Visit note: linear floor track for a robot

The buyer is an integrator. He puts a six-axis arm on a straight floor track so that one arm can tend several machines. Each track goes to one customer's hall, and some customers will want more travel later, so it must be possible to lengthen it without scrapping it. We expect 60 a year, built to order.

**What it carries and does**
- Arm, tool and part: 500 kg together, centre of mass up to 800 mm from the arm's centre along the track.
- Top speed 1 m/s. Typical move 1.2 m in 3 s, every 15 s.
- Usable travel at least 1.6 m.
- Returns to a taught place within 0.2 mm.
- If the control fails at top speed with the motor still driving, the carriage must be caught at either end and stay on its guides.

**Where it goes**
- Floor space 5.2 x 1.2 m, including all that moves except the arm.
- Arm's mounting face at most 600 mm above the floor.
- At most 1,500 kg without arm and cabinet, for the site's forklift.
- Concrete floor, up to 8 mm high or low.
- Dry hall, some dust, no chips or coolant. Maintenance calls once a quarter.
- A 100 kg fitter steps across the track and needs a firm footing.

**What it meets**
- Arm foot: four M20 screws on a 380 mm square, cables leaving through the middle.
- Arm services: a 20 mm and a 12 mm cable and a 10 mm air tube.
- His cabinet stands beyond one end, with a 220 V, 1 kW servo amplifier. Everything must unplug there.

**Money and shop**
He will pay about €26,000 without arm and cabinet, so works cost must stay under €17,000. We are steel fabricators with our own machining. The gantry mill reaches 2.5 m in one set-up, and the press brake takes 3 m.

## Design

**What the arm and a runaway ask**

1. I allow 500 kg for the carriage and its equipment, so 1,000 kg moves. At 2 m/s² a 1.2 m move takes 1.2/1 + 1/2 = 1.7 s and needs 2.0 kN plus about 0.1 kN of friction.
2. The arm's 4.9 kN, 800 mm off centre, makes 3.9 kNm. With three rows of guide blocks the front row carries 6.3 kN from the arm, or 3.1 kN a block.
3. A runaway brings ½ x 1,000 x 1² = 500 J, plus 4.2 kN x 0.05 m = 210 J from the motor: 710 J.

**A bed with its cables inside**

4. Two box beams stand 420 mm apart, with the cable chain between them. A single central beam would leave the 205 mm chain outside, in a trough of its own. Here the track stays 1,060 mm wide over its anchor plates, inside the 1,200 limit.
5. The beams are 220 x 120 x 5 S235 hollow section. A block's 3.1 kN midway between feet 1,120 apart bends a beam by about 0.02 mm. A 10 mm wall would add some 200 kg and use up most of the mass margin.
6. The bed is welded from sawn section and laser-cut plate. At 60 a year and this cost aim, a pattern for a 4.1 m casting does not pay.
7. The rails lie on 25 mm pads, welded on and then machined. Each pad is butt welded from 2,390 and 1,610 mm lengths, one for each set-up of the gantry mill; the seats are then ground as one.
8. Each foot stands on two M20 levelling screws and adjusts 10 mm either way. Two M16 studs then clamp it between nuts, so that tightening does not bend the bed.

**Guiding and lifting the arm**

9. Two size 45 profile rails, 560 mm apart, carry six blocks. Load does not ask for this size. Its 70 mm height leaves 66 mm between rail seat and carriage for the rack and the reducer's plate. Eccentric discs press each rail against a ground shoulder.
10. The carriage is a 660 x 1,540 plate, milled to 30 mm from 35. A welded pedestal lifts the arm's face to 518 mm and houses the arm's sockets. A flat adapter would be lower, but would leave no room for them under the arm.

**Driving 1,000 kg with 1 kW**

11. I choose rack and pinion. A ball screw cannot be lengthened in place, and the speed at which it whirls falls with the square of its length. A rack just takes another section.
12. The module 2 pinion has 30 teeth and moves 200 mm a turn. Through a 10:1 reducer, 3,000 rpm gives 1 m/s.
13. Rated force is 4.8 x 10 x 0.94 / 0.0318 = 1.4 kN; peak, from 14.3 Nm, is 4.2 kN. The move needs 2.1 kN while it speeds up and about 0.5 kN root mean square over 15 s.
14. The pinion overhangs the reducer's front bearing by 57 mm, with the bearings 26 mm apart. At peak that bearing sees about 15 kN, against some 19 kN static for a 6208.
15. The reducer's plate slides across the track, and jack screws set the mesh. With 0.08 mm there and 5 arcmin in the reducer (0.05 mm), lost motion is 0.13 mm. That leaves 0.07 mm of the 0.2 for wind-up and heat, still to be worked out; if it suffices, I save the cost of a linear scale.

**Two ends, two kinds of stop**

16. Limit sensors switch 130 mm before the carriage meets its stops. Full braking takes 1,000 x 1² / (2 x 4,200) = 0.12 m.
17. At the open end two 620 J shock absorbers hide under the rack ledge. Over 48 mm at 80 % efficiency, 710 J means 18.5 kN. Steel collars end the stroke with the front block still 25 mm inside its rail's end.
18. At the cabinet end two such absorbers and two 200 J buffers share the blow. Steel pads end the stroke after 48 mm.
19. Parts of the carriage reach out over the open end. A sensor ahead of it watches the trough floor and drops the drive to creep speed where the floor ends. A failed control would not heed it, so the manual must demand, and the buyer confirm, that the cell's fence, which the arm needs anyway, also enclose the 0.48 m that these parts sweep beyond the bed.

**Longer travel later**

20. The open end has bolting ears and a tapped tie. Its rails end 210 mm apart, so the two rail joints do not fall together. Two striker arms on the carriage wait for the buffers of a longer bed's last section.

**Cables and oil**

21. The chain bends at 150 mm, 7.5 times its thickest cable. It rises through a notch in the carriage. Keyed sockets at the cabinet end prevent crossed plugs.
22. An electric pump with a 4 l tank feeds six blocks and a felt pinion on the rack, because nobody calls between quarters.

**How the pieces are made**

- Beams, cross members and frame tubes: sawn S235 hollow section, square or mitred ends.
- Feet, gussets, ties, pedestal plates: laser-cut S235. Threads that must line up are cut after welding.
- Carriage plate: flame cut, then milled on both faces.
- Rack guard, pinion cover, chain guides, panel: laser-cut DC01, folded. The rack guard is two lengths of 1,980 mm to fit the press brake.
- Trough floor: 3 mm DC01, punched and embossed on the turret press.
- Clamp discs, spacer, washer: turned C45.
- Bought: rails, blocks, rack, pinion, reducer, motor with brake and encoder, absorbers, chain, pump, sensors, connectors.

**Assembly and service**

1. Weld the bed, relieve it, machine the seats, paint.
2. Level it on its anchor plates and lock the feet.
3. Fit flags, floor, combs, chain guides and open-end absorbers.
4. Clamp and screw down the rails, then set and dowel the rack. Fit its guard and lay in the chain.
5. Build drive, dog and sensors onto the carriage plate on the bench. Slide on the blocks, lower the carriage behind the rack's end, run it over them and set the mesh.
6. Fit panel, end stop, pedestal, arms and rear frame, then the chain's moving end, motor, pump and junction box.

For service the cable shield comes off to reach the chain's end, and the stop pads unscrew after a crash.

**Check against the brief**

- 500 kg at 800 mm: met; about 4 kN a block with the carriage's own weight, of some 100 kN static, and about 5.2 kN an arm screw (3.9 kNm / 0.38 m / 2), of 147 kN for an M20 of class 8.8.
- 1 m/s: met at 3,000 rpm, over about 1.39 m with its ramps. Up to 0.45 m at the open end runs at creep speed.
- 1.2 m in 3 s: 1.7 s by calculation outside the creep zone; to be tested. Not shown for moves into it: a creep speed must be set, and the buyer asked where his machines stand.
- Travel 1.6 m: met, 1,840 mm between limit sensors.
- 0.2 mm: 0.13 mm calculated; to be tested.
- Runaway: energy (710 J of at least 1,240) and guide overlap (25 and 145 mm) met at both ends; to be tested. The open-end absorbers sit 187 mm off centre, so the blocks also take 3.5 kNm of yaw, plus a pitching moment that grows with the height of the arm's centre of mass; the buyer must give that height before it can be worked out. The limit sensors leave only 10 mm for reaction time, so longer flags must switch them earlier; travel has 240 mm to spare.
- Space: met, 4.69 x 1.06 m of 5.2 x 1.2 with the carriage hard against its open-end stop.
- Arm face: met, 528 mm of 600 with the feet fully raised.
- Mass: met by estimate, 1,250 kg of 1,500 with every piece counted; to be weighed.
- Floor 8 mm: met, 10 mm either way.
- Fitter: missed. The bars under the floor leave up to 260 mm between them. With his whole 1,000 N on 100 x 100 mm of one sole, and only that width of floor carrying it, the stress is 1,000 / 4 x (260 - 50) / 150 = 350 MPa, and DC01 may yield at 140. Before release, closer bars or a stiffer floor must be worked out together with the room that the moving chain needs; the model has neither.
- Dust and quarterly care: open rails rely on wipers; oil use to be tested.
- Arm foot, services, cabinet plugs, 220 V and 1 kW: met, with M20 threads on a 380 mm square round a 160 mm opening, and sockets for 20, 12 and 10 mm lines.
- Lengthening: prepared. It needs a longer chain, longer cables and a closing stop, the stop dog must come off, and the fence and the near limit's flag must move. The near chain guides' screws have no washers, which would lift their heads 0.7 mm into the longer chain's bars.
- Cost: not costed; a parts and hours list must be held against the €17,000 before release. Welded stock sections, one motor, open rails and no scale serve it.

design.py (build123d, millimetres) builds the pieces and their assembly, and ends with product, the parts list, where each made piece names the folder of its shop programs. Its other words: bodies: what moves as one, the first standing still; joins: how the copies of a body hold; joints: a tree, each at 0 in the pose drawn; stops: copies that meet at the end of a range; loops: pins that close a linkage; couples: gears, screws, belts and cables; cables: drawn only; order: each copy with the way it comes from, and how far; show: about six seconds of the product at work; stands: false if it is held, hung or bolted down; mounted: what a wall, door or bench holds; in_place: wound, tied or threaded where it sits; carries: the load of its use; yearly: how many are made in a year; spec: the ratings, loads, sizes and flows of such a product; drives: what moves each axis; tools: tool points with their payload; unit: two parts of one bought reducer or screw. Part 1 of 3:

FILE: design.py
"""Seventh-axis floor track: a welded twin-beam bed, two profile rails and a carriage driven by rack and pinion.

x runs across the bed, y along it from the open end, z up from the floor. Places on the carriage hold for its parked position.
"""
import math
from functools import cache
from typing import NamedTuple

from build123d import *


class Holes(NamedTuple):
    """Like holes: "plain", "tap" or "ream"; through unless a depth is given; head is a counterbore's diameter and depth."""
    kind: str
    d: float
    at: list
    depth: float = 0
    head: tuple = ()
    fine: float = 0


def about(origin, points):
    return [(x - origin[0], y - origin[1]) for x, y in points]


def grid(xs, ys):
    return [(x, y) for x in xs for y in ys]


def pair(half, middle=0):
    return (middle - half, middle + half)


def corners(circle):
    return grid(pair(circle / 2 / math.sqrt(2)), pair(circle / 2 / math.sqrt(2)))


sides = (-1, 1)
up, down, left, right, front, back = (0, 0, 1), (0, 0, -1), (-1, 0, 0), (1, 0, 0), (0, -1, 0), (0, 1, 0)
coarse = {4: 0.7, 5: 0.8, 6: 1, 8: 1.25, 10: 1.5, 12: 1.75, 16: 2, 20: 2.5}
cap_head = {5: (8.5, 4), 6: (10, 5), 8: (13, 6), 10: (16, 8), 12: (18, 10), 16: (24, 14)}  # ISO 4762: head, key
lead_in, edge_break = 0.5, 0.3
underside = Plane((0, 0, 0), x_dir=right, z_dir=down)

# Bed: welded, stress relieved, then machined. Its open end takes a further section, for which the chain guides run its whole length
bed_len = 4100
beam_w, beam_h, beam_x, beam_z = 120, 220, 270, 60
beam_wall = 5
beam_in, beam_out, beam_top = beam_x - beam_w / 2, beam_x + beam_w / 2, beam_z + beam_h
end_w, end_t, end_r, end_cut = 220, 25, 12, 8
ear_x, ear_z, ear_d = 385, pair(65, beam_z + beam_h / 2), 22
end_holes = [Holes("plain", ear_d, about((beam_in, beam_z), grid((ear_x,), ear_z)))]
tie_w, tie_len, tie_t = 680, 125, 25
corner_w, corner_h, corner_wall, corner_cap_t = 90, 80, 5, 6
joint_w, joint_t, joint_seat_w, joint_seat_t = 230, 10, 210, 7
joint_at = grid((-70, 0, 70), (25, 95))
joint_holes, tie_holes = [Holes("plain", 17.5, joint_at)], [Holes("tap", 16, joint_at)]  # the joining bolts pass the pad and hold in the tie
bay = 1120
foot_y = [272 + bay * k for k in range(4)]
cross_w, cross_h, cross_wall = 100, 60, 4
floor_z = beam_z + cross_h
cross_holes = [Holes("tap", 6, about((-beam_in, 0), [(-136, -4), (136, -4), (-136, -24), (36, -24), (-153, 38), (12, 23)]))]

# Feet
foot_in, foot_out, foot_len, foot_t = 110, 445, 200, 20
foot_window_x, foot_window = 222, (185, 100, 10)  # for the inner welds
gusset_h, gusset_toe, gusset_flat, gusset_t = 100, 15, 42, 15
anchor_in, anchor_out, anchor_len, anchor_t, anchor_r = 320, 530, 330, 20, 25
level_len, hold_len = 110, 90  # the feet adjust by 10 either way
level_at = grid((408,), pair(45))
hold_at, counter_nut_t = grid((360,), pair(45)), 8  # once level, each stud clamps the foot between two nuts
anchor_at, anchor_d = grid((478,), pair(123)), 33
foot_holes = [Holes("tap", 20, about((foot_in, 0), level_at)), Holes("plain", 18, about((foot_in, 0), hold_at))]
anchor_holes = [Holes("tap", 16, about((anchor_in, 0), hold_at))]

# Guides: size 45 profile rails and square blocks, ISO 12090-1
rail_x, rail_w, rail_h, rail_pitch = 280, 45, 38, 105
rail_bore, rail_head = 14, (20, 17)
rail_half = [(rail_w / 2, 0), (rail_w / 2, 12), (16, 18), (16, 23), (rail_w / 2, 29), (rail_w / 2, 33), (17, rail_h)]
seat_y = [25 + rail_pitch * k for k in range(38)]
rail_y = {-1: seat_y[2:], 1: seat_y[4:]}  # the rail ends are staggered
rail_cap_t = 4
block_w, block_h, block_len, block_steel, block_gap, block_holes = 86, 70, 139.4, 97, 9.5, 60
block_thread, block_play, block_oil_z, block_nipple = 17, 0.04, 57, 16
pad_t, seat_t = 25, 20
# The gantry machine roughs the seats in two positions of the bed, and a pad has a length for each; the two are butt welded and ground as one
pad_joint, pad_len = 2390, 4000
near_pad, far_pad = (0, pad_joint), (pad_joint, pad_len)
seat_z = beam_top + seat_t
pad_in, ledge_in, seat_in, seat_out = 220, 170, 231, rail_x + rail_w / 2  # the rack's teeth overhang the ledge, whose raw edge keeps clear of the pinion's hub
clamp_d, clamp_t, clamp_throw, clamp_bore, clamp_sink = 22, 8, 1.5, 6.6, 13.44
clamp_pin_holes = [Holes("plain", 2.5, grid(pair(5.5), (-5.5,)))]  # for a pin spanner
clamp_x = rail_x - rail_w / 2 - clamp_d / 2
clamp_row = [200 + 385 * k for k in range(10)]
clamp_y = {-1: clamp_row, 1: clamp_row[1:]}
rail_thread, clamp_thread, spare_hole = 17, 14, (263, 25)  # the threads end above the beam's wall

# Rack and pinion: module 2, helical, 200 mm a turn
module, pressure, helix, backlash = 2, 20, 19.528, 0.08
pinion_teeth, felt_teeth, rack_teeth = 30, 18, 150
rack_len, rack_w, rack_h, rack_line, rack_back = 1000, 24, 24, 22, 192
rack_y = [rack_len * k for k in range(4)]
rack_gap = 0.2  # each joint is set to pitch with a companion rack, and the dowel holes are reamed afterwards
tooth_pitch = rack_len / rack_teeth
pinion_r, felt_r = (n * tooth_pitch / math.tau for n in (pinion_teeth, felt_teeth))
slant = math.tan(math.radians(helix))
flank = math.atan(math.tan(math.radians(pressure)) / math.cos(math.radians(helix)))
rack_holes = [Holes("plain", 7, grid((-8,), [62.5 + 125 * k for k in range(8)]), head=(11, 7)), Holes("ream", 6, grid((-8,), pair(468.5, rack_len / 2)))]
rack_screw_at, rack_dowel_at = ([(rack_back + x, y0 + y) for y0 in rack_y for x, y in h.at] for h in rack_holes)
pinion_w, pinion_z, hub_d, hub_len, hub_grip = 25, seat_z + 1, 50, 30, 0.02  # the hub is shrunk on over its key
hub_z = pinion_z - hub_len
shaft_d, key_w, key_h, key_len, key_seat, keyway_to, keyway_r = 32, 10, 8, 50, 5, 19.3, 0.5  # DIN 6885 AB 10 x 8
seat_len, wedge_lock_t = key_len + key_w / 2, 2
key_z = pinion_z + pinion_w - 0.2 - key_len / 2
collar_d, spacer_len, spacer_bore, retainer_t, retainer_bore = 40, 25, 32.2, 5, 13
guard_x, guard_foot, guard_h, guard_roof, guard_t = 198, 30, 30, 36, 2
guard_len, guard_gap = 1980, 1  # two like lengths, which a 3 m press brake takes
guard_y = [12 + (guard_len + guard_gap) * k for k in range(2)]
guard_holes = [Holes("plain", 7, grid((16,), [23 + 955 * k for k in range(3)]))]
guard_at = [(guard_x + x, y0 + y) for y0 in guard_y for x, y in guard_holes[0].at]
rail_holes = Holes("tap", 12, grid((0,), seat_y), rail_thread)
left_pad_holes = [rail_holes, Holes("tap", 6, grid((rail_x - clamp_x,), clamp_row), clamp_thread)]
right_pad_holes = [rail_holes, Holes("tap", 6, about((rail_x, 0), [spare_hole, *grid((clamp_x,), clamp_row)]), clamp_thread), Holes("tap", 6, about((rail_x, 0), rack_screw_at))]
rack_dowel_holes = [Holes("ream", 6, about((rail_x, 0), rack_dowel_at), 12)]
land_holes = [Holes("tap", 6, about((rail_x, 0), guard_at))]
left_pad_x, right_pad_x = (rail_x - beam_out, rail_x - pad_in), (ledge_in - rail_x, beam_out - rail_x)
# Each seat: its datum shoulder, and its other edge
left_seat_x, right_seat_x = (rail_x - seat_out, rail_x - seat_in), (seat_out - rail_x, seat_in - rail_x)
rack_seat_x = (rack_back - rail_x, ledge_in - rail_x)
relief_w, relief_deep = 4, 1  # for the grinding wheel, at the foot of each datum shoulder

# Trough
tread_w, tread_t, tread_gap = 414, 3, 2
tread_y, tread_len = [315 + bay * k for k in range(3)], bay - tread_gap
tread_fix, tread_screw_x, tread_bore = (85, 955), (-192, 142), 7
far_fix, far_tread_len = (225, 785, 1345), 1375
near_screw_y, far_screw_y = [y + f for y in tread_y[:2] for f in tread_fix], [tread_y[2] + f for f in far_fix]
lentil_len, lentil_w, lentil_h, lentil_dx, lentil_dy = 26, 4, 1.2, 34, 54
bearer_w, bearer_t, bearer_pitch = 30, 12, 290  # the floor spans 260 at most
bearer_y = [y + tread_fix[0] + bearer_pitch * k for y in tread_y[:2] for k in range(4)] + sorted([*far_screw_y, sum(far_screw_y[:2]) / 2])
chain_x, chain_screw = -47, 83
guide_half, guide_foot, guide_h, guide_t, guide_len = 113, 48, 75, 2, 2 * bay - tread_gap
far_guide_len = 1180  # the cables turn into the chain through the gap before it
guide_z, guide_x = floor_z + tread_t, pair(chain_screw, chain_x)
guide_top = guide_z + guide_t
comb_screw_x = (88, tread_screw_x[1])
far_trough_x = (tread_screw_x[0], *guide_x, *comb_screw_x)
bearer_holes = [Holes("tap", 6, grid(far_trough_x, (0,)))]
tread_holes, far_tread_holes = grid((*tread_screw_x, *guide_x), tread_fix), grid(far_trough_x, far_fix)

# Carriage
car_w, car_len, car_t, car_front = 660, 1540, 30, 2330
block_z, block_sink = seat_z + block_h, 4
car_back, car_z = car_front + car_len, block_z - block_sink
car_top = car_z + car_t
block_y = (2485, 3020, 3550)  # the middle pair stands under the pedestal's rear wall
# The blocks sit in milled seats, and the right ones lie against the seats' shoulder
block_seat_x, block_seat_len, block_seat_r = (-224, rail_x - block_w / 2), 180, 10
lift_at = grid(pair(277), (2685, 3700))
ped_y, ped_hole = 2815, 160
ped_base_w, ped_base_len, ped_base_t = 470, 740, 12
ped_box_w, ped_box_len, ped_wall_h, ped_wall_t = 450, 320, 80, 12
ped_top_w, ped_top_len, ped_top_t, ped_r = 550, 480, 20, 20
ped_wall_z = car_top + ped_base_t
ped_top_z = ped_wall_z + ped_wall_h
mount_w, mount_len, mount_t, mount_square = 245, 148, 10, 380
mount_x, mount_y = (ped_top_w - mount_w) / 2, (ped_top_len - mount_len) / 2
mount_z = ped_top_z + ped_top_t
mount_holes = {s: [Holes("plain", 22, [(s * (mount_square / 2 - mount_x), mount_square / 2 - mount_y)])] for s in sides}
mount_at = grid(pair(mount_square / 2), pair(mount_square / 2))
ped_top_holes = [Holes("tap", 20, mount_at)]  # the pedestal's four inner screws go in through these
ped_bolt_at = grid(pair(205), pair(300)) + grid(pair(140), pair(345))
ped_dowel_at, ped_window = [(s * 205, s * 235) for s in sides], (410, 270, 30)
pin_head, pin_play, pin_shank, pin_deep = 10, 0.02, 12, 18  # one round pin and one relieved pin; the pedestal lies over their shoulders
ped_base_holes = [Holes("ream", pin_head, ped_dowel_at)]
wedge_y, wedge_w, wedge_t, wedge_h, wedge_tip = 2565, 94, 15, 32, 1
wedge_x, wedge_screws = ped_base_w / 2 + 1, (12, 28)
wedge_screw_at = [(s * (wedge_x + x), wedge_y) for s, x in grid(sides, wedge_screws)]  # from below
wedge_holes = [Holes("tap", 6, grid(wedge_screws, (wedge_t / 2,)), 12)]
bar_w, bar_h, bar_t = 460, 88, 25
bar_screw_at = grid((*pair(55), *pair(175)), (car_front + bar_t / 2,))  # from below
bar_foot_holes = [Holes("tap", 10, about((0, car_front), bar_screw_at), 18)]
# Two striker arms, for the buffers that close the last section of a longer bed
arm_x, arm_z, arm_w, arm_h, arm_wall, arm_len = 163, car_z + 58, 120, 60, 3, 425
arm_rib_w, arm_rib_h = 12, 30
arm_plate_w, arm_plate_h, arm_plate_t = 134, 124, 15
arm_bolts = grid(pair(38), pair(44))
arm_bolt_at = [(s * arm_x + x, arm_z + z) for s in sides for x, z in arm_bolts]
arm_end_holes = [Holes("tap", 16, [(0, 0)])]
tow_x, tow_z, tow_w, tow_h, tow_wall, tow_len = 34, arm_z, 60, 30, 3, 545
tow_rib_w, tow_rib_h = 6, 35
tow_flange_w, tow_flange_h, tow_flange_t, tow_flange_rise = 72, 80, 15, 15
tow_bolts = grid(pair(16), (36,))
tow_tip = car_front - tow_flange_t - tow_len
tongue_w, tongue_t, tongue_out, tongue_in = 46, 10, 250, 50
tongue_z = tow_z + tow_h / 2 - tow_wall - tongue_t
tongue_at = grid((-12,), [-22 - 76 * k for k in range(3)])
bar_holes = [Holes("tap", 12, [(x, z - car_top) for x, z in arm_bolt_at if z > car_top] + [(tow_x + x, tow_z + z - car_top) for x, z in tow_bolts])]

# The tongue carries a block with a sensor that looks down at the trough floor. Where the floor ends, it drops the drive to creep speed,
# so that the arms run slowly out over the open end. A lever with a ball knob clamps the sensor's spigot, and frees it for cleaning.
hanger_x, hanger_w, hanger_len, hanger_h, hanger_ledge, hanger_r, hanger_bevel = -60, 96, 110, 30, 16, 12, 5
hanger_y, hanger_z, hanger_step = tow_tip - 2 - hanger_len, tongue_z - hanger_ledge, tow_x - tongue_w / 2 - hanger_x
hanger_screw_at = [(tow_x + x, tow_tip + y) for x, y in tongue_at[:2]]
hanger_holes = [Holes("tap", 8, about((hanger_x, hanger_y), hanger_screw_at))]
swivel_x, swivel_in, swivel_d, swivel_play, swivel_len = -36, 22, 12, 0.04, 18
swivel_y = hanger_y + hanger_len - swivel_in
swivel_holes = [Holes("ream", swivel_d, [(swivel_x - hanger_x, hanger_y - swivel_y)], swivel_len + 2)]
eye_foot, eye_body, eye_x, eye_y, eye_lens = (62, 94, 8), (32, 60, 20), 15, -82, 18
lever_z, lever_stud, lever_hub, lever_stem, lever_len, lever_lean, lever_turn, knob_d = 12, 18, 14, 6, 36, 20, 30, 25
lever_wall, lever_holes = swivel_in - swivel_d / 2 + 1, [Holes("tap", 6, [(swivel_x - hanger_x, -lever_z)])]
hanger_rear = Plane((0, hanger_len, 0), x_dir=right, z_dir=back)
lever_arm = Location((0, 0, lever_hub / 2), (0, 90 - lever_lean, 0))
grommet_d, grommet_in = 10, 50  # the sensor's lead runs through the tube and leaves it underneath
grommet_y, tow_holes = car_front - tow_flange_t - grommet_in, [Holes("plain", grommet_d, [(grommet_in, 0)])]

# Rear frame and oil pump
base_x0, base_x1, base_y0, base_y1, base_t = -200, 225, 3385, 3666, 12
base_bolt_at = grid([75 * k for k in range(-2, 3)], (3405,)) + grid((206,), (3455, 3555))
base_holes = [Holes("plain", 12, about((base_x0, base_y0), base_bolt_at))]
frame_z, frame_half, frame_tube, frame_wall, tapped_wall = car_top + base_t, 185, 50, 3, 4
tier_y, tier_len, tier_h, tier_deck = 3430, 180, 80, (100, 20, 2)
post_y = tier_y + tier_len + frame_tube / 2
top_z, top_y, top_len, top_out, top_middle = 635, 3480, 405, 365, 80
cheek_t, cheek_knee = 6, 540
shield_x1, shield_z0, shield_z1, shield_t, shield_gap = 46, 475, 680, 2, 1
shield_grip, shield_ties = ((-8, 556), 70, 14, 40), [(-42, 566), (-52, 516), (-20, 510)]  # a slanted finger slot, and holes for cable ties
shield_post_z, shield_top_x = (500, 600), (-100, 20, 75)
shield_y = post_y + frame_tube / 2
shield_at, motor_guard_at = (grid((s * (frame_half - frame_tube / 2),), shield_post_z) + grid(xs, (top_z + frame_tube / 2,)) for s, xs in zip(sides, (shield_top_x[:2], shield_top_x[2:])))
vent_d = 4
pump_x, pump_y, pump_z = -288, 3535, 612
pump_lid, pump_tank, pump_hood, hood_shift = (194, 260, 23), (156, 230, 195), (152, 160, 173), 35
pump_bolts = grid((-75, 22), (11, 53))
pump_outlet, gauge_at, filler_at = (52, -100), (32, 105), (-42, -85)
dist_x, dist_y, dist_size = -297, 3220, (20, 200, 24)
dist_ports, dist_screws = [-24 + 14 * k for k in range(7)], pair(85)
oil_line_x = 218
oil_slot = (-oil_line_x, dist_y + 11, 24, 92)
shelf_x0, shelf_x1, shelf_y, shelf_len, shelf_t = -510, -215, 3775, 180, 10
shelf_bolt_at = grid((-240,), (3730, 3830))
shelf_eye, shelf_eye_d = (-480, 3740), 24
box_x, box_size, box_lug, gland_z = -375, (150, 130, 150), 75, 55
gland_at = [(-45, 7), (5, 4), (25, 4), (45, 4)]  # place and cable size
box_sockets = [(23, -425, 3770), (12, -400, 3730)]  # thread and place of the two sockets that reach down through the shelf
box_z, socket_len, socket_thread, signal_plug_len, sensor_plug_len = car_top + shelf_t, 24, 10, 100, 32
socket_z = box_z - socket_len + socket_thread
shelf_holes = [Holes("tap", 5, grid((box_x - shelf_x0,), pair(box_lug)))]

# Drive: 1 kW servo with a 130 flange on a 10:1 planetary reducer of frame 115
drive_x, drive_y, ratio = rack_back - rack_line - pinion_r, 3765, 10
spigot_d, spigot_play, reducer_frame, reducer_circle, reducer_flange_t, reducer_len = 110, 0.03, 115, 130, 18, 140
shaft_len = car_z - hub_z - 2
sun_r, planet_r, planet_z, planet_w = 4.8, 19.2, 50, 20
clamp_screw = (17, 119)
motor_frame, motor_circle, motor_shaft, motor_shaft_len, motor_flange_t = 130, 145, 22, 55, 12
motor_z = car_z + reducer_len
power_port, encoder_port = (-80, 80), (-60, 125)
slide_x0, slide_x1, slide_len, slide_t = -66, 82, 200, 20
slide_bolts = grid(pair(48), pair(84))
slide_in, slide_out = 2, 9  # drawn back, the pinion is out of mesh
felt_x, felt_y, felt_bore = rack_back - rack_line - felt_r, drive_y - 76, 12
axle_af, axle_head, axle_play, axle_d, axle_thread, oil_way = 16, 5, 0.06, 10, 12, 4
axle_len = car_z - slide_t - pinion_z + 0.2
axle_relief, axle_edge, axle_port, axle_port_d = (8.5, 2), 0.8, pinion_w - 3 - axle_len, 2
sleeve_d, sleeve_bore, sleeve_len, sleeve_edge = 16, 12.2, axle_len - pinion_w - 0.4, 0.3
reducer_holes = Holes("plain", 9, corners(reducer_circle), head=(14, 8.5))
slide_holes = [reducer_holes, Holes("tap", 12, slide_bolts), Holes("tap", axle_d, [(felt_x - drive_x, drive_y - felt_y)], fine=1)]
jack_x, jack_size, jack_bolts, jack_screws = 243, (26, 90, 25), pair(33), pair(11)
jack_drop, jack_thread = slide_t / 2, 20
jack_holes = [Holes("plain", 9, grid((0,), jack_bolts), head=(14, 8.5))]
slide_edge = Plane.YZ.offset(slide_x1)
slide_edge_holes = [Holes("tap", 8, [(-jack_screws[0], jack_drop)], jack_thread)]
jack_face = Plane.YZ.offset(jack_size[0] / 2)
jack_side_holes = [Holes("plain", 9, [(-jack_screws[0], jack_drop)]), Holes("tap", 8, [(-jack_screws[1], jack_drop)])]
drive_window = (134, 134)
cover_x1, cover_drop, cover_top, cover_t, cover_relief = 20, 120, 2, 2, 2
cover_rear_holes, cover_front_holes = ([Holes("tap", 6, grid(xs, (slide_t / 2,)), 12)] for xs in ((-30, -4), (-30,)))
slide_rim_holes = [(slide_edge_holes, slide_edge), (cover_rear_holes, Plane.XZ.offset(slide_len / 2)),
                   (cover_front_holes, Plane((0, slide_len / 2, slide_t), x_dir=right, z_dir=back))]
cover_screws = [(x, side) for side, groups in ((1, cover_rear_holes), (-1, cover_front_holes)) for x, _ in groups[0].at]

# Stops
stop_t, stop_top, stop_leg, stop_toe, stop_foot = 25, 415, 180, 85, 70
buffer_x, buffer_d, buffer_len = pair(230), 45, 80
stop_rib_w, stop_rib_len, stop_rib_t, stop_rib_top = 204, 80, 12, car_z - 8
buffer_z = stop_rib_top + 3 + buffer_d / 2
hard_x, hard_w, hard_len, hard_h = 296, 70, 20, 50
stop_pad_t, stop_pad_h = 12, 35  # the pads are changed after a crash
stop_pad_holes = [Holes("tap", 6, grid(pair(20), (stop_pad_h / 2,)))]  # screwed on from behind
hard_holes = [Holes("plain", 6.6, stop_pad_holes[0].at)]
stop_pad_screw_at = [(x0 + x, stop_rib_top + z) for x0 in pair(hard_x) for x, z in stop_pad_holes[0].at]
travel_back, travel_out = bed_len - buffer_len - car_back, 1950

# The stop at the open end, under the rack ledge. A full load at top speed with the motor still pushing is 710 J:
# two 620 J shock absorbers take it at 18.5 kN, and their steel collars end the stroke 25 before a block leaves its rail.
dog_x, dog_y, dog_t, dog_len, dog_drop, dog_foot, dog_nose = 131, 3535, 25, 230, 188, 95, 35
dog_key, dog_key_h, dog_key_play, dog_thread = 30, 10, 0.05, 24  # the key takes the blow, the screws only its moment
dog_screws = (*pair(45), *pair(95))
dog_bolts = grid((dog_x + dog_t / 2,), [dog_y + y for y in dog_screws])
dog_face, dog_holes = Plane((0, 0, 0), x_dir=right, z_dir=back), [Holes("tap", 12, grid(dog_screws, (-dog_t / 2,)), dog_thread)]
toe_w, toe_len, toe_h, toe_y, toe_z = 50, 60, 80, 3570, 225
shock_d, shock_len, shock_rod, shock_stroke, shock_x = 33, 120, 69, 48, 187  # M33 x 1.5
shock_z, shock_tip = pair(22, toe_z), toe_y - travel_out
collar_len, shock_nut_t, shock_ring_d = 31, 6.5, 38
lug_w, lug_len, lug_h = 45, 70, 100
lug_y = shock_tip - shock_stroke - collar_len - lug_len
lug_holes = [Holes("plain", shock_d + 0.5, about((beam_in - lug_w / 2, beam_top - lug_h / 2), grid((shock_x,), shock_z)))]

# At the far end two more of these absorbers stand between the buffers, each clamped in the stop plate by two rings; the pads end their stroke
far_shock_at, far_shock_tip = grid(pair(176), (car_z + car_t / 2,)), bed_len - hard_len - stop_pad_t - shock_stroke
stop_holes = [Holes("tap", 10, grid(buffer_x, (buffer_z - beam_top,))), Holes("plain", 6.6, about((0, beam_top), stop_pad_screw_at)),
              Holes("plain", lug_holes[0].d, about((0, beam_top), far_shock_at))]

# Limit sensors
sensor_x, sensor_y, sensor_z, sensor_len, sensor_lead_d = -198, 3505, (210, 235, 260), 50, 4
holder_x, holder_foot, holder_h, holder_w, holder_t = -178, 46, 170, 80, 6
holder_screws = grid((holder_x + 32,), pair(18, sensor_y))
flag_len, flag_h, flag_t, flag_screws, flag_lead = 200, 15, 10, pair(75), 130  # a full load brakes from top speed in 120
# Far limit, home, near limit: a limit switches flag_lead before its buffer and stays switched up to the hard stop
flag_y = [sensor_y + travel_back - flag_lead + flag_len / 2, sensor_y - 15 - flag_len / 2, sensor_y - travel_out + flag_lead - flag_len / 2]
flag_holes = [Holes("plain", 5.5, grid(flag_screws, (0,)), head=(9.5, 5.5))]
flag_screw_at = [(y + s, z) for y, z in zip(flag_y, sensor_z) for s in flag_screws]

# Energy chain: it rises through a notch in the carriage and ends on top of it, so that it bends at 150, 7.5 times its thickest cable
link_pitch, link_h, link_w, link_inner, link_cheek, link_pin, link_count, link_swing = 80, 40, 205, 180, 6, 10, 20, 31.5
link_bars, link_lug, link_lug_r = (-14, 18), 5, 10
chain_end_face, chain_end_screw, chain_end_len, chain_end_t, grip_size = 20.2, 32, 72, 8, (160, 16, 36)
shim_w, shim_t, shim_holes = 25, 30, [Holes("plain", 6.6, grid(pair(chain_screw), (0,)))]
chain_y, chain_z = far_screw_y[0] + chain_end_screw, guide_top + chain_end_face
moving_y, moving_z = 3712, car_top + shim_t + chain_end_face
moving_screw_at = grid(guide_x, (moving_y - chain_end_screw,))
chain_notch = (chain_x, car_back, link_w + 6, 180, 15)

# Cable way: from the far end along the floor, round into the chain, and on to the drive and the arm
cable_d = {"encoder": 8, "power": 12, "arm power": 20, "air": 10, "arm feedback": 12, "signals": 9, "earth": 5}
floor_lane, turn_x = dict(zip(cable_d, (76, 102, 123, 156, 172, 188, 200))), 45
lane = {name: 2 * turn_x - x for name, x in floor_lane.items()}
comb_x, comb_h, comb_t, comb_z, comb_mouth, comb_y = (68, 208), 35, 12, 25, 0.8, (3140, 3428)
comb_sleeve = (8, 6.2, comb_h)  # the screws bear on steel
comb_holes = [Holes("plain", comb_sleeve[0] + 0.2, grid(comb_screw_x, (comb_t / 2,)))]
divider_x = [2 * turn_x - x for x in comb_screw_x]
comb_screws_below, comb_screws_floor = grid(divider_x, comb_y), grid(comb_screw_x, far_screw_y)
cable_window, base_window, lead_slot = (-22, 3557, 224, 134), (-49, 3557, 170, 134), (-195, 3780, 24, 104)

# Connectors: the cabinet plugs in at the bed's far end, and the arm inside the pedestal
panel_x, panel_y, panel_foot, panel_w, panel_h, panel_t = 135, bed_len - 5, 80, 146, 135, 3
panel_screw_at = grid(pair(50, panel_x), (panel_y - 40,))
inlet_at = dict(zip(cable_d, grid((panel_x - 47, panel_x, panel_x + 47), (105, 165))))
outlet_x = {"arm power": 35, "air": -16, "arm feedback": -56}
shank_d, shank_len = {name: 32 if name == "arm power" else 20 for name in inlet_at}, 19
socket_plate_w, socket_plate_len, socket_plate_t, socket_plate_screws = 390, 80, 6, grid(pair(186), pair(25))
outlet_z = car_top + socket_plate_t
earth_at, bed_earth_at = (-200, 3680), (190, bed_len - 70)  # the bed's lug lies on the panel's bare foot; the paint is masked under that foot and under the carriage's lug
bed_earth_z = beam_z + panel_t
terminal_t, lock_t = 1, 0.6
tie_panel_holes = [Holes("tap", d, [(-x, bed_len - y) for x, y in at]) for d, at in ((6, panel_screw_at), (5, [bed_earth_at]))]  # both ties are drilled alike

# Clips for oil lines and leads
clip_wall, clip_w, clip_h = 3.5, 10, 17
lead_x, lead_y, signals_y, beside_rail = -192, (2400, 3660), 3715, pair(40, -rail_x)
clip_z, clip_screw, clip_y = block_h - block_sink - block_oil_z, 11, (2880, 2700)
felt_line_x = base_x1 + 8
# Each clip: the place of its tube, and the way to its screw
clips_below = [*[(s * oil_line_x, y, (-s, 0, 0)) for s, y in grid(sides, clip_y)], (215, dist_y + dist_ports[3], front), (200, dist_y + dist_ports[4], back),
               (lead_x / 2, lead_y[0], back), *[(lead_x, y, right) for y in (2560, 3060, 3420)], *[(x, lead_y[1], back) for x in beside_rail]]
cable_clips = [(x, signals_y, front) for x in beside_rail]
clips_above = [(-194, dist_y + dist_ports[-1], back), (felt_line_x, 3440, right)]
clip_screws_below, clip_screws_above = ([(x + clip_screw * way[0], y + clip_screw * way[1]) for x, y, way in clips] for clips in (clips_below + cable_clips, clips_above))

# Sawn sections: width, height, wall, length on the middle line, mitres
beam_tube = (beam_w, beam_h, beam_wall, bed_len - 2 * end_t)
cross_tube = (cross_w, cross_h, cross_wall, 2 * beam_in)
corner_tube = (corner_w, corner_h, corner_wall, tie_len - corner_cap_t)
arm_tube = (arm_w, arm_h, arm_wall, arm_len)
tow_tube = (tow_w, tow_h, tow_wall, tow_len)
tier_front_tube = (frame_tube, tier_h, frame_wall, 2 * frame_half - frame_tube, 45, -45)
tier_side_tube = (frame_tube, tier_h, frame_wall, tier_len - frame_tube / 2, 45, 0)
tier_deck_tube = (*tier_deck, 2 * (frame_half - frame_tube))
post_tube = (frame_tube, frame_tube, tapped_wall, top_z - frame_z)
top_cross_tube = (frame_tube, frame_tube, frame_wall, frame_half + top_out - frame_tube / 2, 0, -45)
top_side_tube = (frame_tube, frame_tube, frame_wall, top_len - frame_tube, 45, -45)
top_middle_tube = (top_middle, frame_tube, tapped_wall, frame_half + top_out - frame_tube)
vent_holes = [Holes("plain", vent_d, [(110, 0)])]
beam_flag_holes = [Holes("tap", 5, about((end_t, beam_z + beam_h / 2), flag_screw_at))]
post_holes = [Holes("tap", 4, [(z - frame_z, 0) for z in shield_post_z])]
top_middle_holes = [Holes("tap", 4, [(x + frame_half, 0) for x in shield_top_x])]


def lentils(length, holes):
    """The place and slant of each lentil of a tread plate; none stands at a screw or under a cable comb."""
    spots = [(chain_x + lentil_dx * column, 59 + lentil_dy * (row + column % 2 / 2), 45 if column % 2 else -45)
             for column in (-4, -1, 0, 1, 4, 5, 6) for row in range(round((length - 90) / lentil_dy))]
    return [(x, y, angle) for x, y, angle in spots if all(abs(x - u) > 24 or abs(y - v) > 20 for u, v in holes)]


def laid_chain(loop):
    """The (y, z) of each pin of the chain, with the middle of its bend at loop."""
    rise = (moving_z - chain_z) / 2

    def on_path(s):
        turn = min(max((s - loop + chain_y) / rise, 0), math.pi)
        straight = s - loop + chain_y - turn * rise
        return (loop + rise * math.sin(turn) - abs(straight), chain_z + rise * (1 - math.cos(turn)))

    run = [0]
    for _ in range(link_count):
        s = run[-1] + link_pitch
        for _ in range(10):
            s += link_pitch - math.dist(on_path(run[-1]), on_path(s))
        run.append(s)
    return [on_path(s) for s in run]


def chain_pins(moved):
    """The pins when the carriage has moved so far."""
    loop = (chain_y + moving_y + moved + link_count * link_pitch - math.pi * (moving_z - chain_z) / 2) / 2
    for _ in range(10):
        loop += (moving_y + moved - laid_chain(loop)[-1][0]) / 2
    return laid_chain(loop)


pins = chain_pins(0)


def link_headings(moved):
    at = chain_pins(moved)
    return [abs(math.degrees(math.atan2(b[1] - a[1], b[0] - a[0]))) for a, b in zip(at, at[1:])]


def link_bends(moved):
    headings = [0, *link_headings(moved), 180]
    return [b - a for a, b in zip(headings, headings[1:])]


block_screw_at = [(x + u, y + v) for x, y in grid(pair(rail_x), block_y) for u, v in grid(pair(block_holes / 2), pair(block_holes / 2))]
car_holes = [h._replace(at=about((0, car_front), h.at)) for h in (
    Holes("plain", 11, block_screw_at, head=(18, 11)),
    Holes("plain", 13.5, dog_bolts, head=(20, 13)),
    Holes("plain", 11, bar_screw_at),
    Holes("plain", 6.6, wedge_screw_at),
    Holes("tap", 16, lift_at + about((0, -ped_y), ped_bolt_at)),
    Holes("tap", 10, base_bolt_at + shelf_bolt_at + about((0, -ped_y), mount_at)),
    Holes("tap", 8, [(jack_x, drive_y + y) for y in jack_bolts]),
    Holes("tap", 6, holder_screws + moving_screw_at + about((0, -ped_y), socket_plate_screws) + [(dist_x, dist_y + y) for y in dist_screws]),
    Holes("tap", 5, clip_screws_above + [earth_at], 10),
    Holes("ream", pin_shank, about((0, -ped_y), ped_dowel_at), pin_deep + 1))]
car_under_holes = [Holes("tap", d, [(x, car_front - y) for x, y in at], depth) for d, at, depth in ((5, clip_screws_below, 10), (6, comb_screws_below, 17))]
car_edge_holes = [Holes("tap", 12, [(x, z - car_z) for x, z in arm_bolt_at if z < car_top], 24)]
# Openings: x, y, width, length, radius
car_windows = [(0, ped_y, 350, 270, 30), (0, 3285, 360, 160, 30), (*cable_window, 15), chain_notch,
               (*oil_slot, 11), (*lead_slot, 11), (dog_x + dog_t / 2, dog_y, 44, dog_key, 9), (drive_x, drive_y, *drive_window, 10),
               (felt_x + (slide_in - slide_out) / 2, felt_y + 4, 32, 34, 10)]


# Features that several pieces share

def drill(groups, face, through):
    """Cuts groups of holes into the piece being built, from a face whose z points out of it."""
    for h in groups:
        with Locations(face), Locations(*h.at):
            Cylinder(h.d / 2, h.depth or through, align=hanging, mode=Mode.SUBTRACT)
            if h.head:
                Cylinder(h.head[0] / 2, h.head[1], align=hanging, mode=Mode.SUBTRACT)
            if h.kind == "tap" and h.depth:
                Cylinder(tap_drill(h) / 2, h.depth + 2 * coarse[h.d], align=hanging, mode=Mode.SUBTRACT)
            if h.kind == "ream" and h.depth:
                with Locations((0, 0, -h.depth)):
                    Cone(0, h.d / 2, 0.3 * h.d, align=hanging, mode=Mode.SUBTRACT)  # the drill's point


def tap_drill(h):
    return {8: 6.8, 12: 10.2}.get(h.d, h.d - coarse[h.d]) if not h.fine else h.d - h.fine


standing = (Align.CENTER, Align.CENTER, Align.MIN)
hanging = (Align.CENTER, Align.CENTER, Align.MAX)
from_left = (Align.MIN, Align.CENTER)
from_front = (Align.CENTER, Align.MIN)
from_corner = (Align.MIN, Align.MIN)


def top(z):
    return Plane.XY.offset(z)


def rod(d, z0, z1, mode=Mode.ADD):
    with Locations((0, 0, z0)):
        Cylinder(d / 2, z1 - z0, align=standing, mode=mode)


def box_tube(w, h, wall, length, start=0, end=0):
    """Hollow section along x from 0 to length, w along y and h along z; start and end are mitres."""
    with BuildPart() as tube:
        with BuildSketch(Plane.YZ.offset(-w)):
            RectangleRounded(w, h, 2 * wall)
            RectangleRounded(w - 2 * wall, h - 2 * wall, wall, mode=Mode.SUBTRACT)
        extrude(amount=length + 2 * w)
        split(bisect_by=Plane((0, 0, 0), z_dir=(1, -math.tan(math.radians(start)), 0)), keep=Keep.TOP)
        split(bisect_by=Plane((length, 0, 0), z_dir=(1, -math.tan(math.radians(end)), 0)), keep=Keep.BOTTOM)
    return tube.part


def folded_angle(foot, height, t, y0, y1):
    """A folded angle along y: its foot lies on z = 0 toward +x, its leg stands at x = 0; inner radius 1.5 t."""
    with BuildPart() as angle:
        with BuildSketch(Plane.XZ.offset(-y1)) as section:
            Polygon((0, 0), (foot, 0), (foot, t), (t, t), (t, height), (0, height), align=None)
            fillet(section.vertices().sort_by_distance((t, t, 0))[0], 1.5 * t)
            fillet(section.vertices().sort_by_distance((0, 0, 0))[0], 2.5 * t)
        extrude(amount=y1 - y0)
    return angle.part


def ring(outer, bore, length, edge=0):
    with BuildPart() as part:
        with BuildSketch():
            Circle(outer / 2)
            Circle(bore / 2, mode=Mode.SUBTRACT)
        extrude(amount=length)
        if edge:
            chamfer(part.edges().filter_by(GeomType.CIRCLE), edge)
    return part.part


def helical_wheel(teeth, width):
    """Left-handed involute teeth; at z = 0 a tooth points along x."""
    r = teeth * tooth_pitch / math.tau
    base, root, tip = r * math.cos(flank), r - 1.25 * module, r + module
    involute = lambda a: math.tan(a) - a
    half = lambda q: (tooth_pitch / 2 - backlash) / (2 * r) + involute(flank) - involute(math.acos(min(base / q, 1)))
    polar = lambda q, a: (q * math.cos(a), q * math.sin(a))
    radii = [base + (tip - base) * f for f in (0, 0.1, 0.3, 0.6, 1)]
    with BuildSketch() as section:
        with BuildLine():
            for k in range(teeth):
                a, step = k * math.tau / teeth, math.tau / teeth
                for s in sides:
                    Line(polar(root, a + s * half(base)), polar(base, a + s * half(base)))
                    Spline([polar(q, a + s * half(q)) for q in radii])
                ThreePointArc(polar(tip, a - half(tip)), polar(tip, a), polar(tip, a + half(tip)))
                ThreePointArc(polar(root, a + half(base)), polar(root, a + step / 2), polar(root, a + step - half(base)))
        make_face()
    return Solid.extrude_linear_with_rotation(section.face(), (0, 0, 0), (0, 0, width), -math.degrees(width * slant / r))


def tube_face(section, way):
    """The wall of a hollow section that looks that way."""
    return Plane((0, way[1] * section[0] / 2, way[2] * section[1] / 2), x_dir=(1, 0, 0), z_dir=way)


def drilled_tube(section, groups, way):
    with BuildPart() as tube:
        add(box_tube(*section))
        drill(groups, tube_face(section, way), section[2])
    return tube.part


# The bed

def make_left_beam():
    return drilled_tube(beam_tube, beam_flag_holes, front)


def make_right_beam():
    return drilled_tube(beam_tube, vent_holes, down)


def make_cross_member():
    return drilled_tube(cross_tube, cross_holes, up)


def make_corner_block():
    return box_tube(*corner_tube)


def make_corner_cap():
    with BuildPart() as cap:
        with BuildSketch():
            RectangleRounded(corner_w, corner_h, 2 * corner_wall)
        extrude(amount=corner_cap_t)
    return cap.part


def make_end_plate():
    with BuildPart() as plate:
        with BuildSketch() as outline:
            Rectangle(end_w, beam_h, align=from_corner)
            fillet(outline.vertices().group_by(Axis.X)[-1], end_r)
            chamfer(outline.vertices().group_by(Axis.X)[0].sort_by(Axis.Y)[-1], end_cut)
        extrude(amount=end_t)
        drill(end_holes, top(end_t), end_t)
    return plate.part


def make_end_tie():
    with BuildPart() as tie:
        with BuildSketch():
            RectangleRounded(tie_w, tie_len, 8, align=from_front)
        extrude(amount=tie_t)
        drill(tie_holes + tie_panel_holes, top(tie_t), tie_t)
    return tie.part


def make_joint_pad():
    with BuildPart() as pad:
        with BuildSketch():
            Rectangle(joint_w, tie_len, align=from_front)
        extrude(amount=joint_t)
        with BuildSketch(top(joint_seat_t)):
            Rectangle(joint_seat_w, tie_len, align=from_front)
        extrude(amount=joint_t, mode=Mode.SUBTRACT)
        drill(joint_holes, top(joint_seat_t), joint_seat_t)
    return pad.part


def between(groups, span):
    """Those holes of a pad that lie in one of its two lengths."""
    return [h._replace(at=[(x, y - span[0]) for x, y in h.at if span[0] < y < span[1]]) for h in groups]


def rail_pad(edges, seats, groups, span, land=()):
    with BuildPart() as pad:
        with BuildSketch(Plane.XZ):
            with Locations((edges[0], 0)):
                Rectangle(edges[1] - edges[0], pad_t, align=from_corner)
            for datum, other in seats:
                with Locations(((datum + other) / 2, seat_t)):
                    Rectangle(abs(other - datum), pad_t, align=from_front, mode=Mode.SUBTRACT)
                with Locations((datum + math.copysign(relief_w / 2, other - datum), seat_t)):
                    Rectangle(relief_w, 2 * relief_deep, mode=Mode.SUBTRACT)
        extrude(amount=span[0] - span[1])
        drill(between(groups, span), top(seat_t), seat_t)
        drill(between(land, span), top(pad_t), pad_t)
    return pad.part


def make_left_near_pad():
    return rail_pad(left_pad_x, [left_seat_x], left_pad_holes, near_pad)


def make_left_far_pad():
    return rail_pad(left_pad_x, [left_seat_x], left_pad_holes, far_pad)


def make_right_near_pad():
    return rail_pad(right_pad_x, [right_seat_x, rack_seat_x], right_pad_holes + rack_dowel_holes, near_pad, land_holes)


def make_right_far_pad():
    return rail_pad(right_pad_x, [right_seat_x, rack_seat_x], right_pad_holes + rack_dowel_holes, far_pad, land_holes)


def make_foot_plate():
    with BuildPart() as plate:
        with BuildSketch():
            RectangleRounded(foot_out - foot_in, foot_len, 3, align=from_left)
            with Locations((foot_window_x - foot_in, 0)):
                RectangleRounded(*foot_window, mode=Mode.SUBTRACT)
        extrude(amount=foot_t)
        drill(foot_holes, top(foot_t), foot_t)
    return plate.part


def make_gusset():
    reach = foot_out - beam_out
    with BuildPart() as gusset:
        with BuildSketch():
            Polygon((0, 0), (reach, 0), (reach, gusset_toe), (gusset_flat, gusset_h), (0, gusset_h), align=None)
        extrude(amount=gusset_t)
    return gusset.part


def make_anchor_plate():
    with BuildPart() as plate:
        with BuildSketch():
            RectangleRounded(anchor_out - anchor_in, anchor_len, anchor_r, align=from_left)
            with Locations(*about((anchor_in, 0), anchor_at)):
                Circle(anchor_d / 2, mode=Mode.SUBTRACT)
        extrude(amount=anchor_t)
        drill(anchor_holes, top(anchor_t), anchor_t)
    return plate.part


def make_bearer():
    with BuildPart() as bearer:
        Box(2 * beam_in, bearer_w, bearer_t, align=standing)
        drill(bearer_holes, top(bearer_t), bearer_t)
    return bearer.part


def tread_plate(length, holes):
    with BuildPart() as lentil:  # embossed, where stock tread plate is rolled
        with BuildSketch():
            Rectangle(lentil_len + 2 * lentil_h, lentil_w + 2 * lentil_h)
        extrude(amount=lentil_h, taper=45)
    with BuildPart() as plate:
        with BuildSketch():
            Rectangle(tread_w, length, align=from_front)
            with Locations(*holes):
                Circle(tread_bore / 2, mode=Mode.SUBTRACT)
        extrude(amount=tread_t)
        for z, mode in ((tread_t, Mode.ADD), (0, Mode.SUBTRACT)):
            with Locations(*[Location((x, y, z), (0, 0, angle)) for x, y, angle in lentils(length, holes)]):
                add(lentil.part, mode=mode)
    return plate.part


def make_tread_plate():
    return tread_plate(tread_len, tread_holes)


def make_far_tread_plate():
    return tread_plate(far_tread_len, far_tread_holes)


def chain_guide(span, screws):
    with BuildPart() as guide:
        add(folded_angle(guide_foot, guide_h, guide_t, *span))
        drill([Holes("plain", tread_bore, grid((guide_half - chain_screw,), screws))], top(guide_t), guide_t)
    return guide.part


def make_left_chain_guide():
    return chain_guide((0, guide_len), [y - tread_y[0] for y in near_screw_y])


def make_right_chain_guide():
    return chain_guide((-guide_len, 0), [tread_y[0] - y for y in near_screw_y])


def make_far_chain_guide():
    return chain_guide(pair(far_guide_len / 2), [y - far_screw_y[1] for y in far_screw_y])


def make_rack_guard():
    t = guard_t
    with BuildPart() as guard:
        with BuildSketch(Plane.XZ) as section:
            Polygon((0, 0), (guard_foot, 0), (guard_foot, t), (t, t), (t, guard_h), (-guard_roof, guard_h), (-guard_roof, guard_h - t), (0, guard_h - t), align=None)
            for x, z, r in ((t, t, 1.5 * t), (0, 0, 2.5 * t), (0, guard_h - t, 1.5 * t), (t, guard_h, 2.5 * t)):
                fillet(section.vertices().sort_by_distance((x, z, 0))[0], r)
        extrude(amount=-guard_len)
        drill(guard_holes, top(t), t)
    return guard.part


def make_rail_clamp():
    """An eccentric disc: turned about its screw, it presses the rail against the shoulder."""
    with BuildPart() as clamp:
        Cylinder(clamp_d / 2, clamp_t, align=standing)
        chamfer(clamp.edges().sort_by(Axis.Z)[-1], lead_in)
        with Locations((0, clamp_throw, clamp_t)):
            CounterSinkHole(clamp_bore / 2, clamp_sink / 2, counter_sink_angle=90)
        drill(clamp_pin_holes, top(clamp_t), clamp_t)
    return clamp.part


def make_stop_plate():
    half = beam_in + end_w
    with BuildPart() as plate:
        with BuildSketch() as outline:
            with Locations((0, stop_foot - beam_top)):
                Rectangle(2 * half, stop_top - stop_foot, align=from_front)
            Polygon((stop_toe - half, stop_foot - beam_top), (half - stop_toe, stop_foot - beam_top), (half - stop_leg, ear_z[1] - beam_top), (half - stop_leg, 0),
                    (stop_leg - half, 0), (stop_leg - half, ear_z[1] - beam_top), align=None, mode=Mode.SUBTRACT)
            fillet(outline.vertices(), end_r)
            with Locations(*about((0, beam_top), grid(pair(ear_x), ear_z))):
                Circle(ear_d / 2, mode=Mode.SUBTRACT)
        extrude(amount=stop_t)
        drill(stop_holes, top(stop_t), stop_t)
    return plate.part


def make_stop_rib():
    with BuildPart() as rib:
        Box(stop_rib_w, stop_rib_len, stop_rib_t, align=hanging)
    return rib.part


def make_hard_stop():
    with BuildPart() as stop:
        with BuildSketch():
            Rectangle(hard_w, hard_h, align=from_front)
        extrude(amount=hard_len)
        drill(hard_holes, top(hard_len), hard_len)
    return stop.part


def make_stop_pad():
    with BuildPart() as pad:
        with BuildSketch():
            Rectangle(hard_w, stop_pad_h, align=from_front)
        extrude(amount=stop_pad_t)
        drill(stop_pad_holes, top(stop_pad_t), stop_pad_t)
    return pad.part


def make_stop_lug():
    with BuildPart() as lug:
        Box(lug_w, lug_h, lug_len, align=standing)
        drill(lug_holes, top(lug_len), lug_len)
    return lug.part


def make_flag():
    with BuildPart() as flag:
        Box(flag_len, flag_h, flag_t, align=standing)
        drill(flag_holes, top(flag_t), flag_t)
    return flag.part


def make_connector_panel():
    with BuildPart() as panel:
        add(folded_angle(panel_foot, panel_h, panel_t, *pair(panel_w / 2)))
        drill([Holes("plain", d, [(panel_y - y, x - panel_x) for x, y in places]) for d, places in ((7, panel_screw_at), (5.5, [bed_earth_at]))], top(panel_t), panel_t)
        drill([Holes("plain", shank_d[name] + 0.5, about((panel_x, beam_z), [place])) for name, place in inlet_at.items()], Plane.YZ.offset(panel_t), panel_t)
    return panel.part


# The carriage

def make_carriage_plate():
    with BuildPart() as plate:
        with BuildSketch():
            Rectangle(car_w, car_len, align=from_front)
            for x, y, w, length, r in car_windows:
                with Locations((x, y - car_front)):
                    RectangleRounded(w, length, r, mode=Mode.SUBTRACT)
            with Locations((drive_x + (slide_in - slide_out) / 2, drive_y - car_front)), Locations(*slide_bolts):
                SlotCenterToCenter(slide_in + slide_out, 13.5, mode=Mode.SUBTRACT)
        extrude(amount=car_t)
        with BuildSketch():
            for s, x in zip(sides, block_seat_x):
                with Locations(*about((0, car_front), grid((s * car_w / 2,), block_y))):
                    RectangleRounded(car_w - 2 * s * x, block_seat_len, block_seat_r)
        extrude(amount=block_sink, mode=Mode.SUBTRACT)
        drill(car_holes, top(car_t), car_t)
        drill(car_edge_holes, Plane.XZ, 0)
        drill(car_under_holes, underside, 0)
    return plate.part


def make_front_bar():
    with BuildPart() as bar:
        with BuildSketch() as outline:
            Rectangle(bar_w, bar_h, align=from_front)
            fillet(outline.vertices().group_by(Axis.Y)[-1], 5)
        extrude(amount=bar_t)
        drill(bar_holes, top(bar_t), bar_t)
        drill(bar_foot_holes, Plane.XZ, 0)
    return bar.part


def make_wedge():
    """A pointed rib that places the pedestal over its dowels; it stands on y = 0 and falls toward +x."""
    with BuildPart() as wedge:
        with BuildSketch():
            Polygon((0, 0), (wedge_w, 0), (wedge_w, wedge_tip), (0, wedge_h), align=None)
        extrude(amount=wedge_t)
        drill(wedge_holes, Plane.XZ, 0)
    return wedge.part


def make_pedestal_base():
    with BuildPart() as plate:
        with BuildSketch():
            RectangleRounded(ped_base_w, ped_base_len, ped_r)
            RectangleRounded(*ped_window, mode=Mode.SUBTRACT)
            with Locations(*ped_bolt_at):
                Circle(9, mode=Mode.SUBTRACT)
            with Locations(*mount_at):
                Circle(6, mode=Mode.SUBTRACT)
        extrude(amount=ped_base_t)
        drill(ped_base_holes, top(ped_base_t), ped_base_t)
    return plate.part


def make_pedestal_cross_wall():
    with BuildPart() as wall:
        Box(ped_box_w, ped_wall_t, ped_wall_h, align=standing)
    return wall.part


def make_pedestal_side_wall():
    with BuildPart() as wall:
        Box(ped_box_len - 2 * ped_wall_t, ped_wall_t, ped_wall_h, align=standing)
    return wall.part


def make_pedestal_top():
    with BuildPart() as plate:
        with BuildSketch():
            RectangleRounded(ped_top_w, ped_top_len, ped_r)
            Circle(ped_hole / 2, mode=Mode.SUBTRACT)
        extrude(amount=ped_top_t)
        drill(ped_top_holes, top(ped_top_t), ped_top_t)
    return plate.part


def robot_pad(hand):
    with BuildPart() as pad:
        with BuildSketch():
            RectangleRounded(mount_w, mount_len, ped_r)
        extrude(amount=mount_t)
        drill(mount_holes[hand], top(mount_t), mount_t)
    return pad.part


def make_left_robot_pad():
    return robot_pad(-1)


def make_right_robot_pad():
    return robot_pad(1)


def make_arm_tube():
    return box_tube(*arm_tube)


def make_arm_rib():
    with BuildPart() as rib:
        Box(arm_len, arm_rib_w, arm_rib_h, align=standing)
    return rib.part


def make_arm_flange():
    with BuildPart() as plate:
        with BuildSketch():
            RectangleRounded(arm_plate_w, arm_plate_h, 5)
            with Locations(*arm_bolts):
                Circle(7, mode=Mode.SUBTRACT)
        extrude(amount=arm_plate_t)
    return plate.part


def make_arm_end_plate():
    with BuildPart() as plate:
        with BuildSketch():
            RectangleRounded(arm_plate_w, arm_plate_h, 5)
        extrude(amount=arm_plate_t)
        drill(arm_end_holes, top(arm_plate_t), arm_plate_t)
    return plate.part


def make_tow_tube():
    return drilled_tube(tow_tube, tow_holes, down)


def make_tow_rib():
    with BuildPart() as rib:
        Box(tow_len, tow_rib_w, tow_rib_h, align=standing)
    return rib.part

def make_tow_flange():
    with BuildPart() as plate:
        with BuildSketch():
            with Locations((0, tow_flange_rise)):
                RectangleRounded(tow_flange_w, tow_flange_h, 5)
            with Locations(*tow_bolts):
                Circle(7, mode=Mode.SUBTRACT)
        extrude(amount=tow_flange_t)
    return plate.part


def make_tow_tongue():
    with BuildPart() as tongue:
        with BuildSketch():
            with Locations((0, -tongue_out)):
                RectangleRounded(tongue_w, tongue_out + tongue_in, 3, align=from_front)
            with Locations(*tongue_at):
                Circle(4.5, mode=Mode.SUBTRACT)
        extrude(amount=tongue_t)
    return tongue.part


def make_hanging_bracket():
    """A block with a ledge that lies under the tongue."""
    with BuildPart() as bracket:
        with BuildSketch():
            RectangleRounded(hanger_w, hanger_len, hanger_r, align=from_corner)
        extrude(amount=hanger_h)
        chamfer(bracket.edges().group_by(Axis.Z)[-1], hanger_bevel)
        with BuildSketch(top(hanger_ledge)), Locations((hanger_step, 0)):
            Rectangle(hanger_w, hanger_len, align=from_corner)
        extrude(amount=hanger_h, mode=Mode.SUBTRACT)
        drill(hanger_holes, top(hanger_ledge), hanger_ledge)
        drill(swivel_holes, underside, 0)
        drill(lever_holes, hanger_rear, lever_wall)
    return bracket.part


def make_frame_base():
    origin = (base_x0, base_y0)
    with BuildPart() as plate:
        with BuildSketch():
            RectangleRounded(base_x1 - base_x0, base_y1 - base_y0, 8, align=from_corner)
            with Locations(*about(origin, [base_window[:2]])):
                RectangleRounded(*base_window[2:], 15, mode=Mode.SUBTRACT)
        extrude(amount=base_t)
        drill(base_holes, top(base_t), base_t)
    return plate.part


def make_cable_comb():
    """Each cable is pressed into its seat through a narrower mouth."""
    with BuildPart() as comb:
        with BuildSketch():
            with Locations((comb_x[0], 0)):
                RectangleRounded(comb_x[1] - comb_x[0], comb_h, 2, align=from_corner)
            for name, d in cable_d.items():
                with Locations((floor_lane[name], comb_z)):
                    Circle(d / 2, mode=Mode.SUBTRACT)
                    Rectangle(comb_mouth * d, comb_h, align=from_front, mode=Mode.SUBTRACT)
        extrude(amount=comb_t)
        drill(comb_holes, Plane.XZ, comb_h)
    return comb.part


def make_tier_front():
    return drilled_tube(tier_front_tube, vent_holes, back)


def make_tier_side():
    return box_tube(*tier_side_tube)


def make_tier_deck():
    return drilled_tube(tier_deck_tube, vent_holes, down)


def make_post():
    return drilled_tube(post_tube, post_holes, back)


def make_top_cross_bar():
    return box_tube(*top_cross_tube)


def make_top_side_bar():
    return drilled_tube(top_side_tube, vent_holes, down)


def make_top_middle_bar():
    return drilled_tube(top_middle_tube, top_middle_holes, back)


def make_pump_plate():
    foot, reach, high = shield_y - tier_y, top_y + top_len - tier_y, top_z + frame_tube - frame_z
    with BuildPart() as plate:
        with BuildSketch():
            Polygon((0, 0), (foot, 0), (foot, cheek_knee - frame_z), (reach, top_z - frame_z), (reach, high), (0, high), align=None)
            with Locations((pump_y - tier_y, pump_z - frame_z)), Locations(*pump_bolts):
                Circle(4.5, mode=Mode.SUBTRACT)
        extrude(amount=cheek_t)
    return plate.part


def make_cable_shield():
    """It comes off for work on the chain's moving end."""
    origin, (grip_at, *grip, grip_angle) = (-frame_half, shield_z0), shield_grip
    with BuildPart() as shield:
        with BuildSketch():
            RectangleRounded(shield_x1 + frame_half, shield_z1 - shield_z0, 5, align=from_corner)
            with Locations(*about(origin, shield_at)):
                Circle(2.5, mode=Mode.SUBTRACT)
            with Locations(*about(origin, shield_ties)):
                Circle(4, mode=Mode.SUBTRACT)
            with Locations(*about(origin, [grip_at])):
                SlotOverall(*grip, rotation=grip_angle, mode=Mode.SUBTRACT)
        extrude(amount=shield_t)
    return shield.part


def make_motor_guard():
    """It stays on the frame, and keeps hands and the arm's dress off the hot motor."""
    origin = (shield_x1 + shield_gap, shield_z0)
    with BuildPart() as guard:
        with BuildSketch():
            RectangleRounded(frame_half - origin[0], shield_z1 - shield_z0, 5, align=from_corner)
            with Locations(*about(origin, motor_guard_at)):
                Circle(2.5, mode=Mode.SUBTRACT)
        extrude(amount=shield_t)
    return guard.part


def make_shelf():
    origin = (shelf_x0, shelf_y)
    with BuildPart() as shelf:
        with BuildSketch():
            RectangleRounded(shelf_x1 - shelf_x0, shelf_len, 15, align=from_left)
            with Locations(*about(origin, shelf_bolt_at)):
                Circle(5.5, mode=Mode.SUBTRACT)
            with Locations(*about(origin, [shelf_eye])):
                Circle(shelf_eye_d / 2, mode=Mode.SUBTRACT)
            for d, *place in box_sockets:
                with Locations(*about(origin, [place])):
                    Circle(d / 2 + 1, mode=Mode.SUBTRACT)
        extrude(amount=shelf_t)
        drill(shelf_holes, top(shelf_t), shelf_t)
    return shelf.part


def make_stop_dog():
    """It hangs from y = 0, with its key in a slot of the carriage."""
    half = dog_len / 2
    with BuildPart() as dog:
        with BuildSketch():
            Polygon((half, 0), (-half, 0), (-half, -dog_nose), (half - dog_foot, -dog_drop), (half, -dog_drop), align=None)
            Rectangle(dog_key - dog_key_play, dog_key_h, align=from_front)
        extrude(amount=dog_t)
        drill(dog_holes, dog_face, 0)
    return dog.part


def make_dog_toe():
    """It reaches under the rack ledge and meets the shock absorbers."""
    with BuildPart() as toe:
        Box(toe_w, toe_len, toe_h)
    return toe.part


def make_sensor_holder():
    with BuildPart() as holder:
        add(folded_angle(holder_foot, holder_h, holder_t, *pair(holder_w / 2)))
        with BuildSketch(), Locations(*about((holder_x, sensor_y), holder_screws)):
            SlotCenterToCenter(6, 6.6, rotation=90)
        extrude(amount=holder_t, mode=Mode.SUBTRACT)
        drill([Holes("plain", 12.5, [(0, car_z - z) for z in sensor_z])], Plane.YZ.offset(holder_t), holder_t)
    return holder.part


def make_chain_shim():
    with BuildPart() as shim:
        Box(link_w, shim_w, shim_t, align=standing)
        drill(shim_holes, top(shim_t), shim_t)
    return shim.part


def make_socket_plate():
    with BuildPart() as plate:
        with BuildSketch():
            RectangleRounded(socket_plate_w, socket_plate_len, 5)
            with Locations(*socket_plate_screws):
                Circle(3.5, mode=Mode.SUBTRACT)
            for name, x in outlet_x.items():
                with Locations((x, 0)):
                    Circle((shank_d[name] + 0.5) / 2, mode=Mode.SUBTRACT)
        extrude(amount=socket_plate_t)
    return plate.part


# The drive

def make_reducer_plate():
    """z = 0 bears on the underside of the carriage; the bore is the reducer's 110 H7 seat."""
    with BuildPart() as plate:
        with BuildSketch():
            with Locations((slide_x0, 0)):
                RectangleRounded(slide_x1 - slide_x0, slide_len, 8, align=from_left)
            Circle(spigot_d / 2, mode=Mode.SUBTRACT)
        extrude(amount=slide_t)
        chamfer(plate.edges().filter_by(GeomType.CIRCLE).group_by(SortBy.RADIUS)[-1].sort_by(Axis.Z)[0], lead_in)
        drill(slide_holes, top(slide_t), slide_t)
        for groups, face in slide_rim_holes:
            drill(groups, face, 0)
    return plate.part


def make_pinion_cover():
    """A folded tray under both pinions, open toward the rack; z = 0 is the underside of its floor."""
    outer, high, half = 2.5 * cover_t, cover_drop - cover_top, slide_len / 2 + cover_t
    x0 = slide_x0 - cover_t - 1
    start = x0 + outer + cover_relief
    walls = [(x0, 0, 0, pair(half - outer - cover_relief)), (0, half, -90, (start, cover_x1)), (0, -half, 90, (-cover_x1, -start))]
    with BuildPart() as cover:
        with BuildSketch(), Locations((x0 + outer, 0)):
            Rectangle(cover_x1 - x0 - outer, 2 * (half - outer), align=from_left)
        extrude(amount=cover_t)
        for x, y, turn, span in walls:
            wall = folded_angle(2 * outer, high, cover_t, *span)
            with Locations(Location((x, y, 0), (0, 0, turn))):
                add(wall)
        for x, side in cover_screws:
            with Locations((x, side * half, cover_drop - slide_t / 2)):
                Cylinder(3.5, 2 * cover_t, rotation=(90, 0, 0), mode=Mode.SUBTRACT)
    return cover.part


def make_jack_block():
    with BuildPart() as block:
        Box(*jack_size, align=standing)
        drill(jack_holes, top(jack_size[2]), jack_size[2])
        drill(jack_side_holes, jack_face, jack_size[0])
    return block.part


def make_pinion_spacer():
    return ring(collar_d, spacer_bore, spacer_len, lead_in)


def make_end_washer():
    return ring(collar_d, retainer_bore, retainer_t, lead_in)


def make_felt_sleeve():
    return ring(sleeve_d, sleeve_bore, sleeve_len, sleeve_edge)
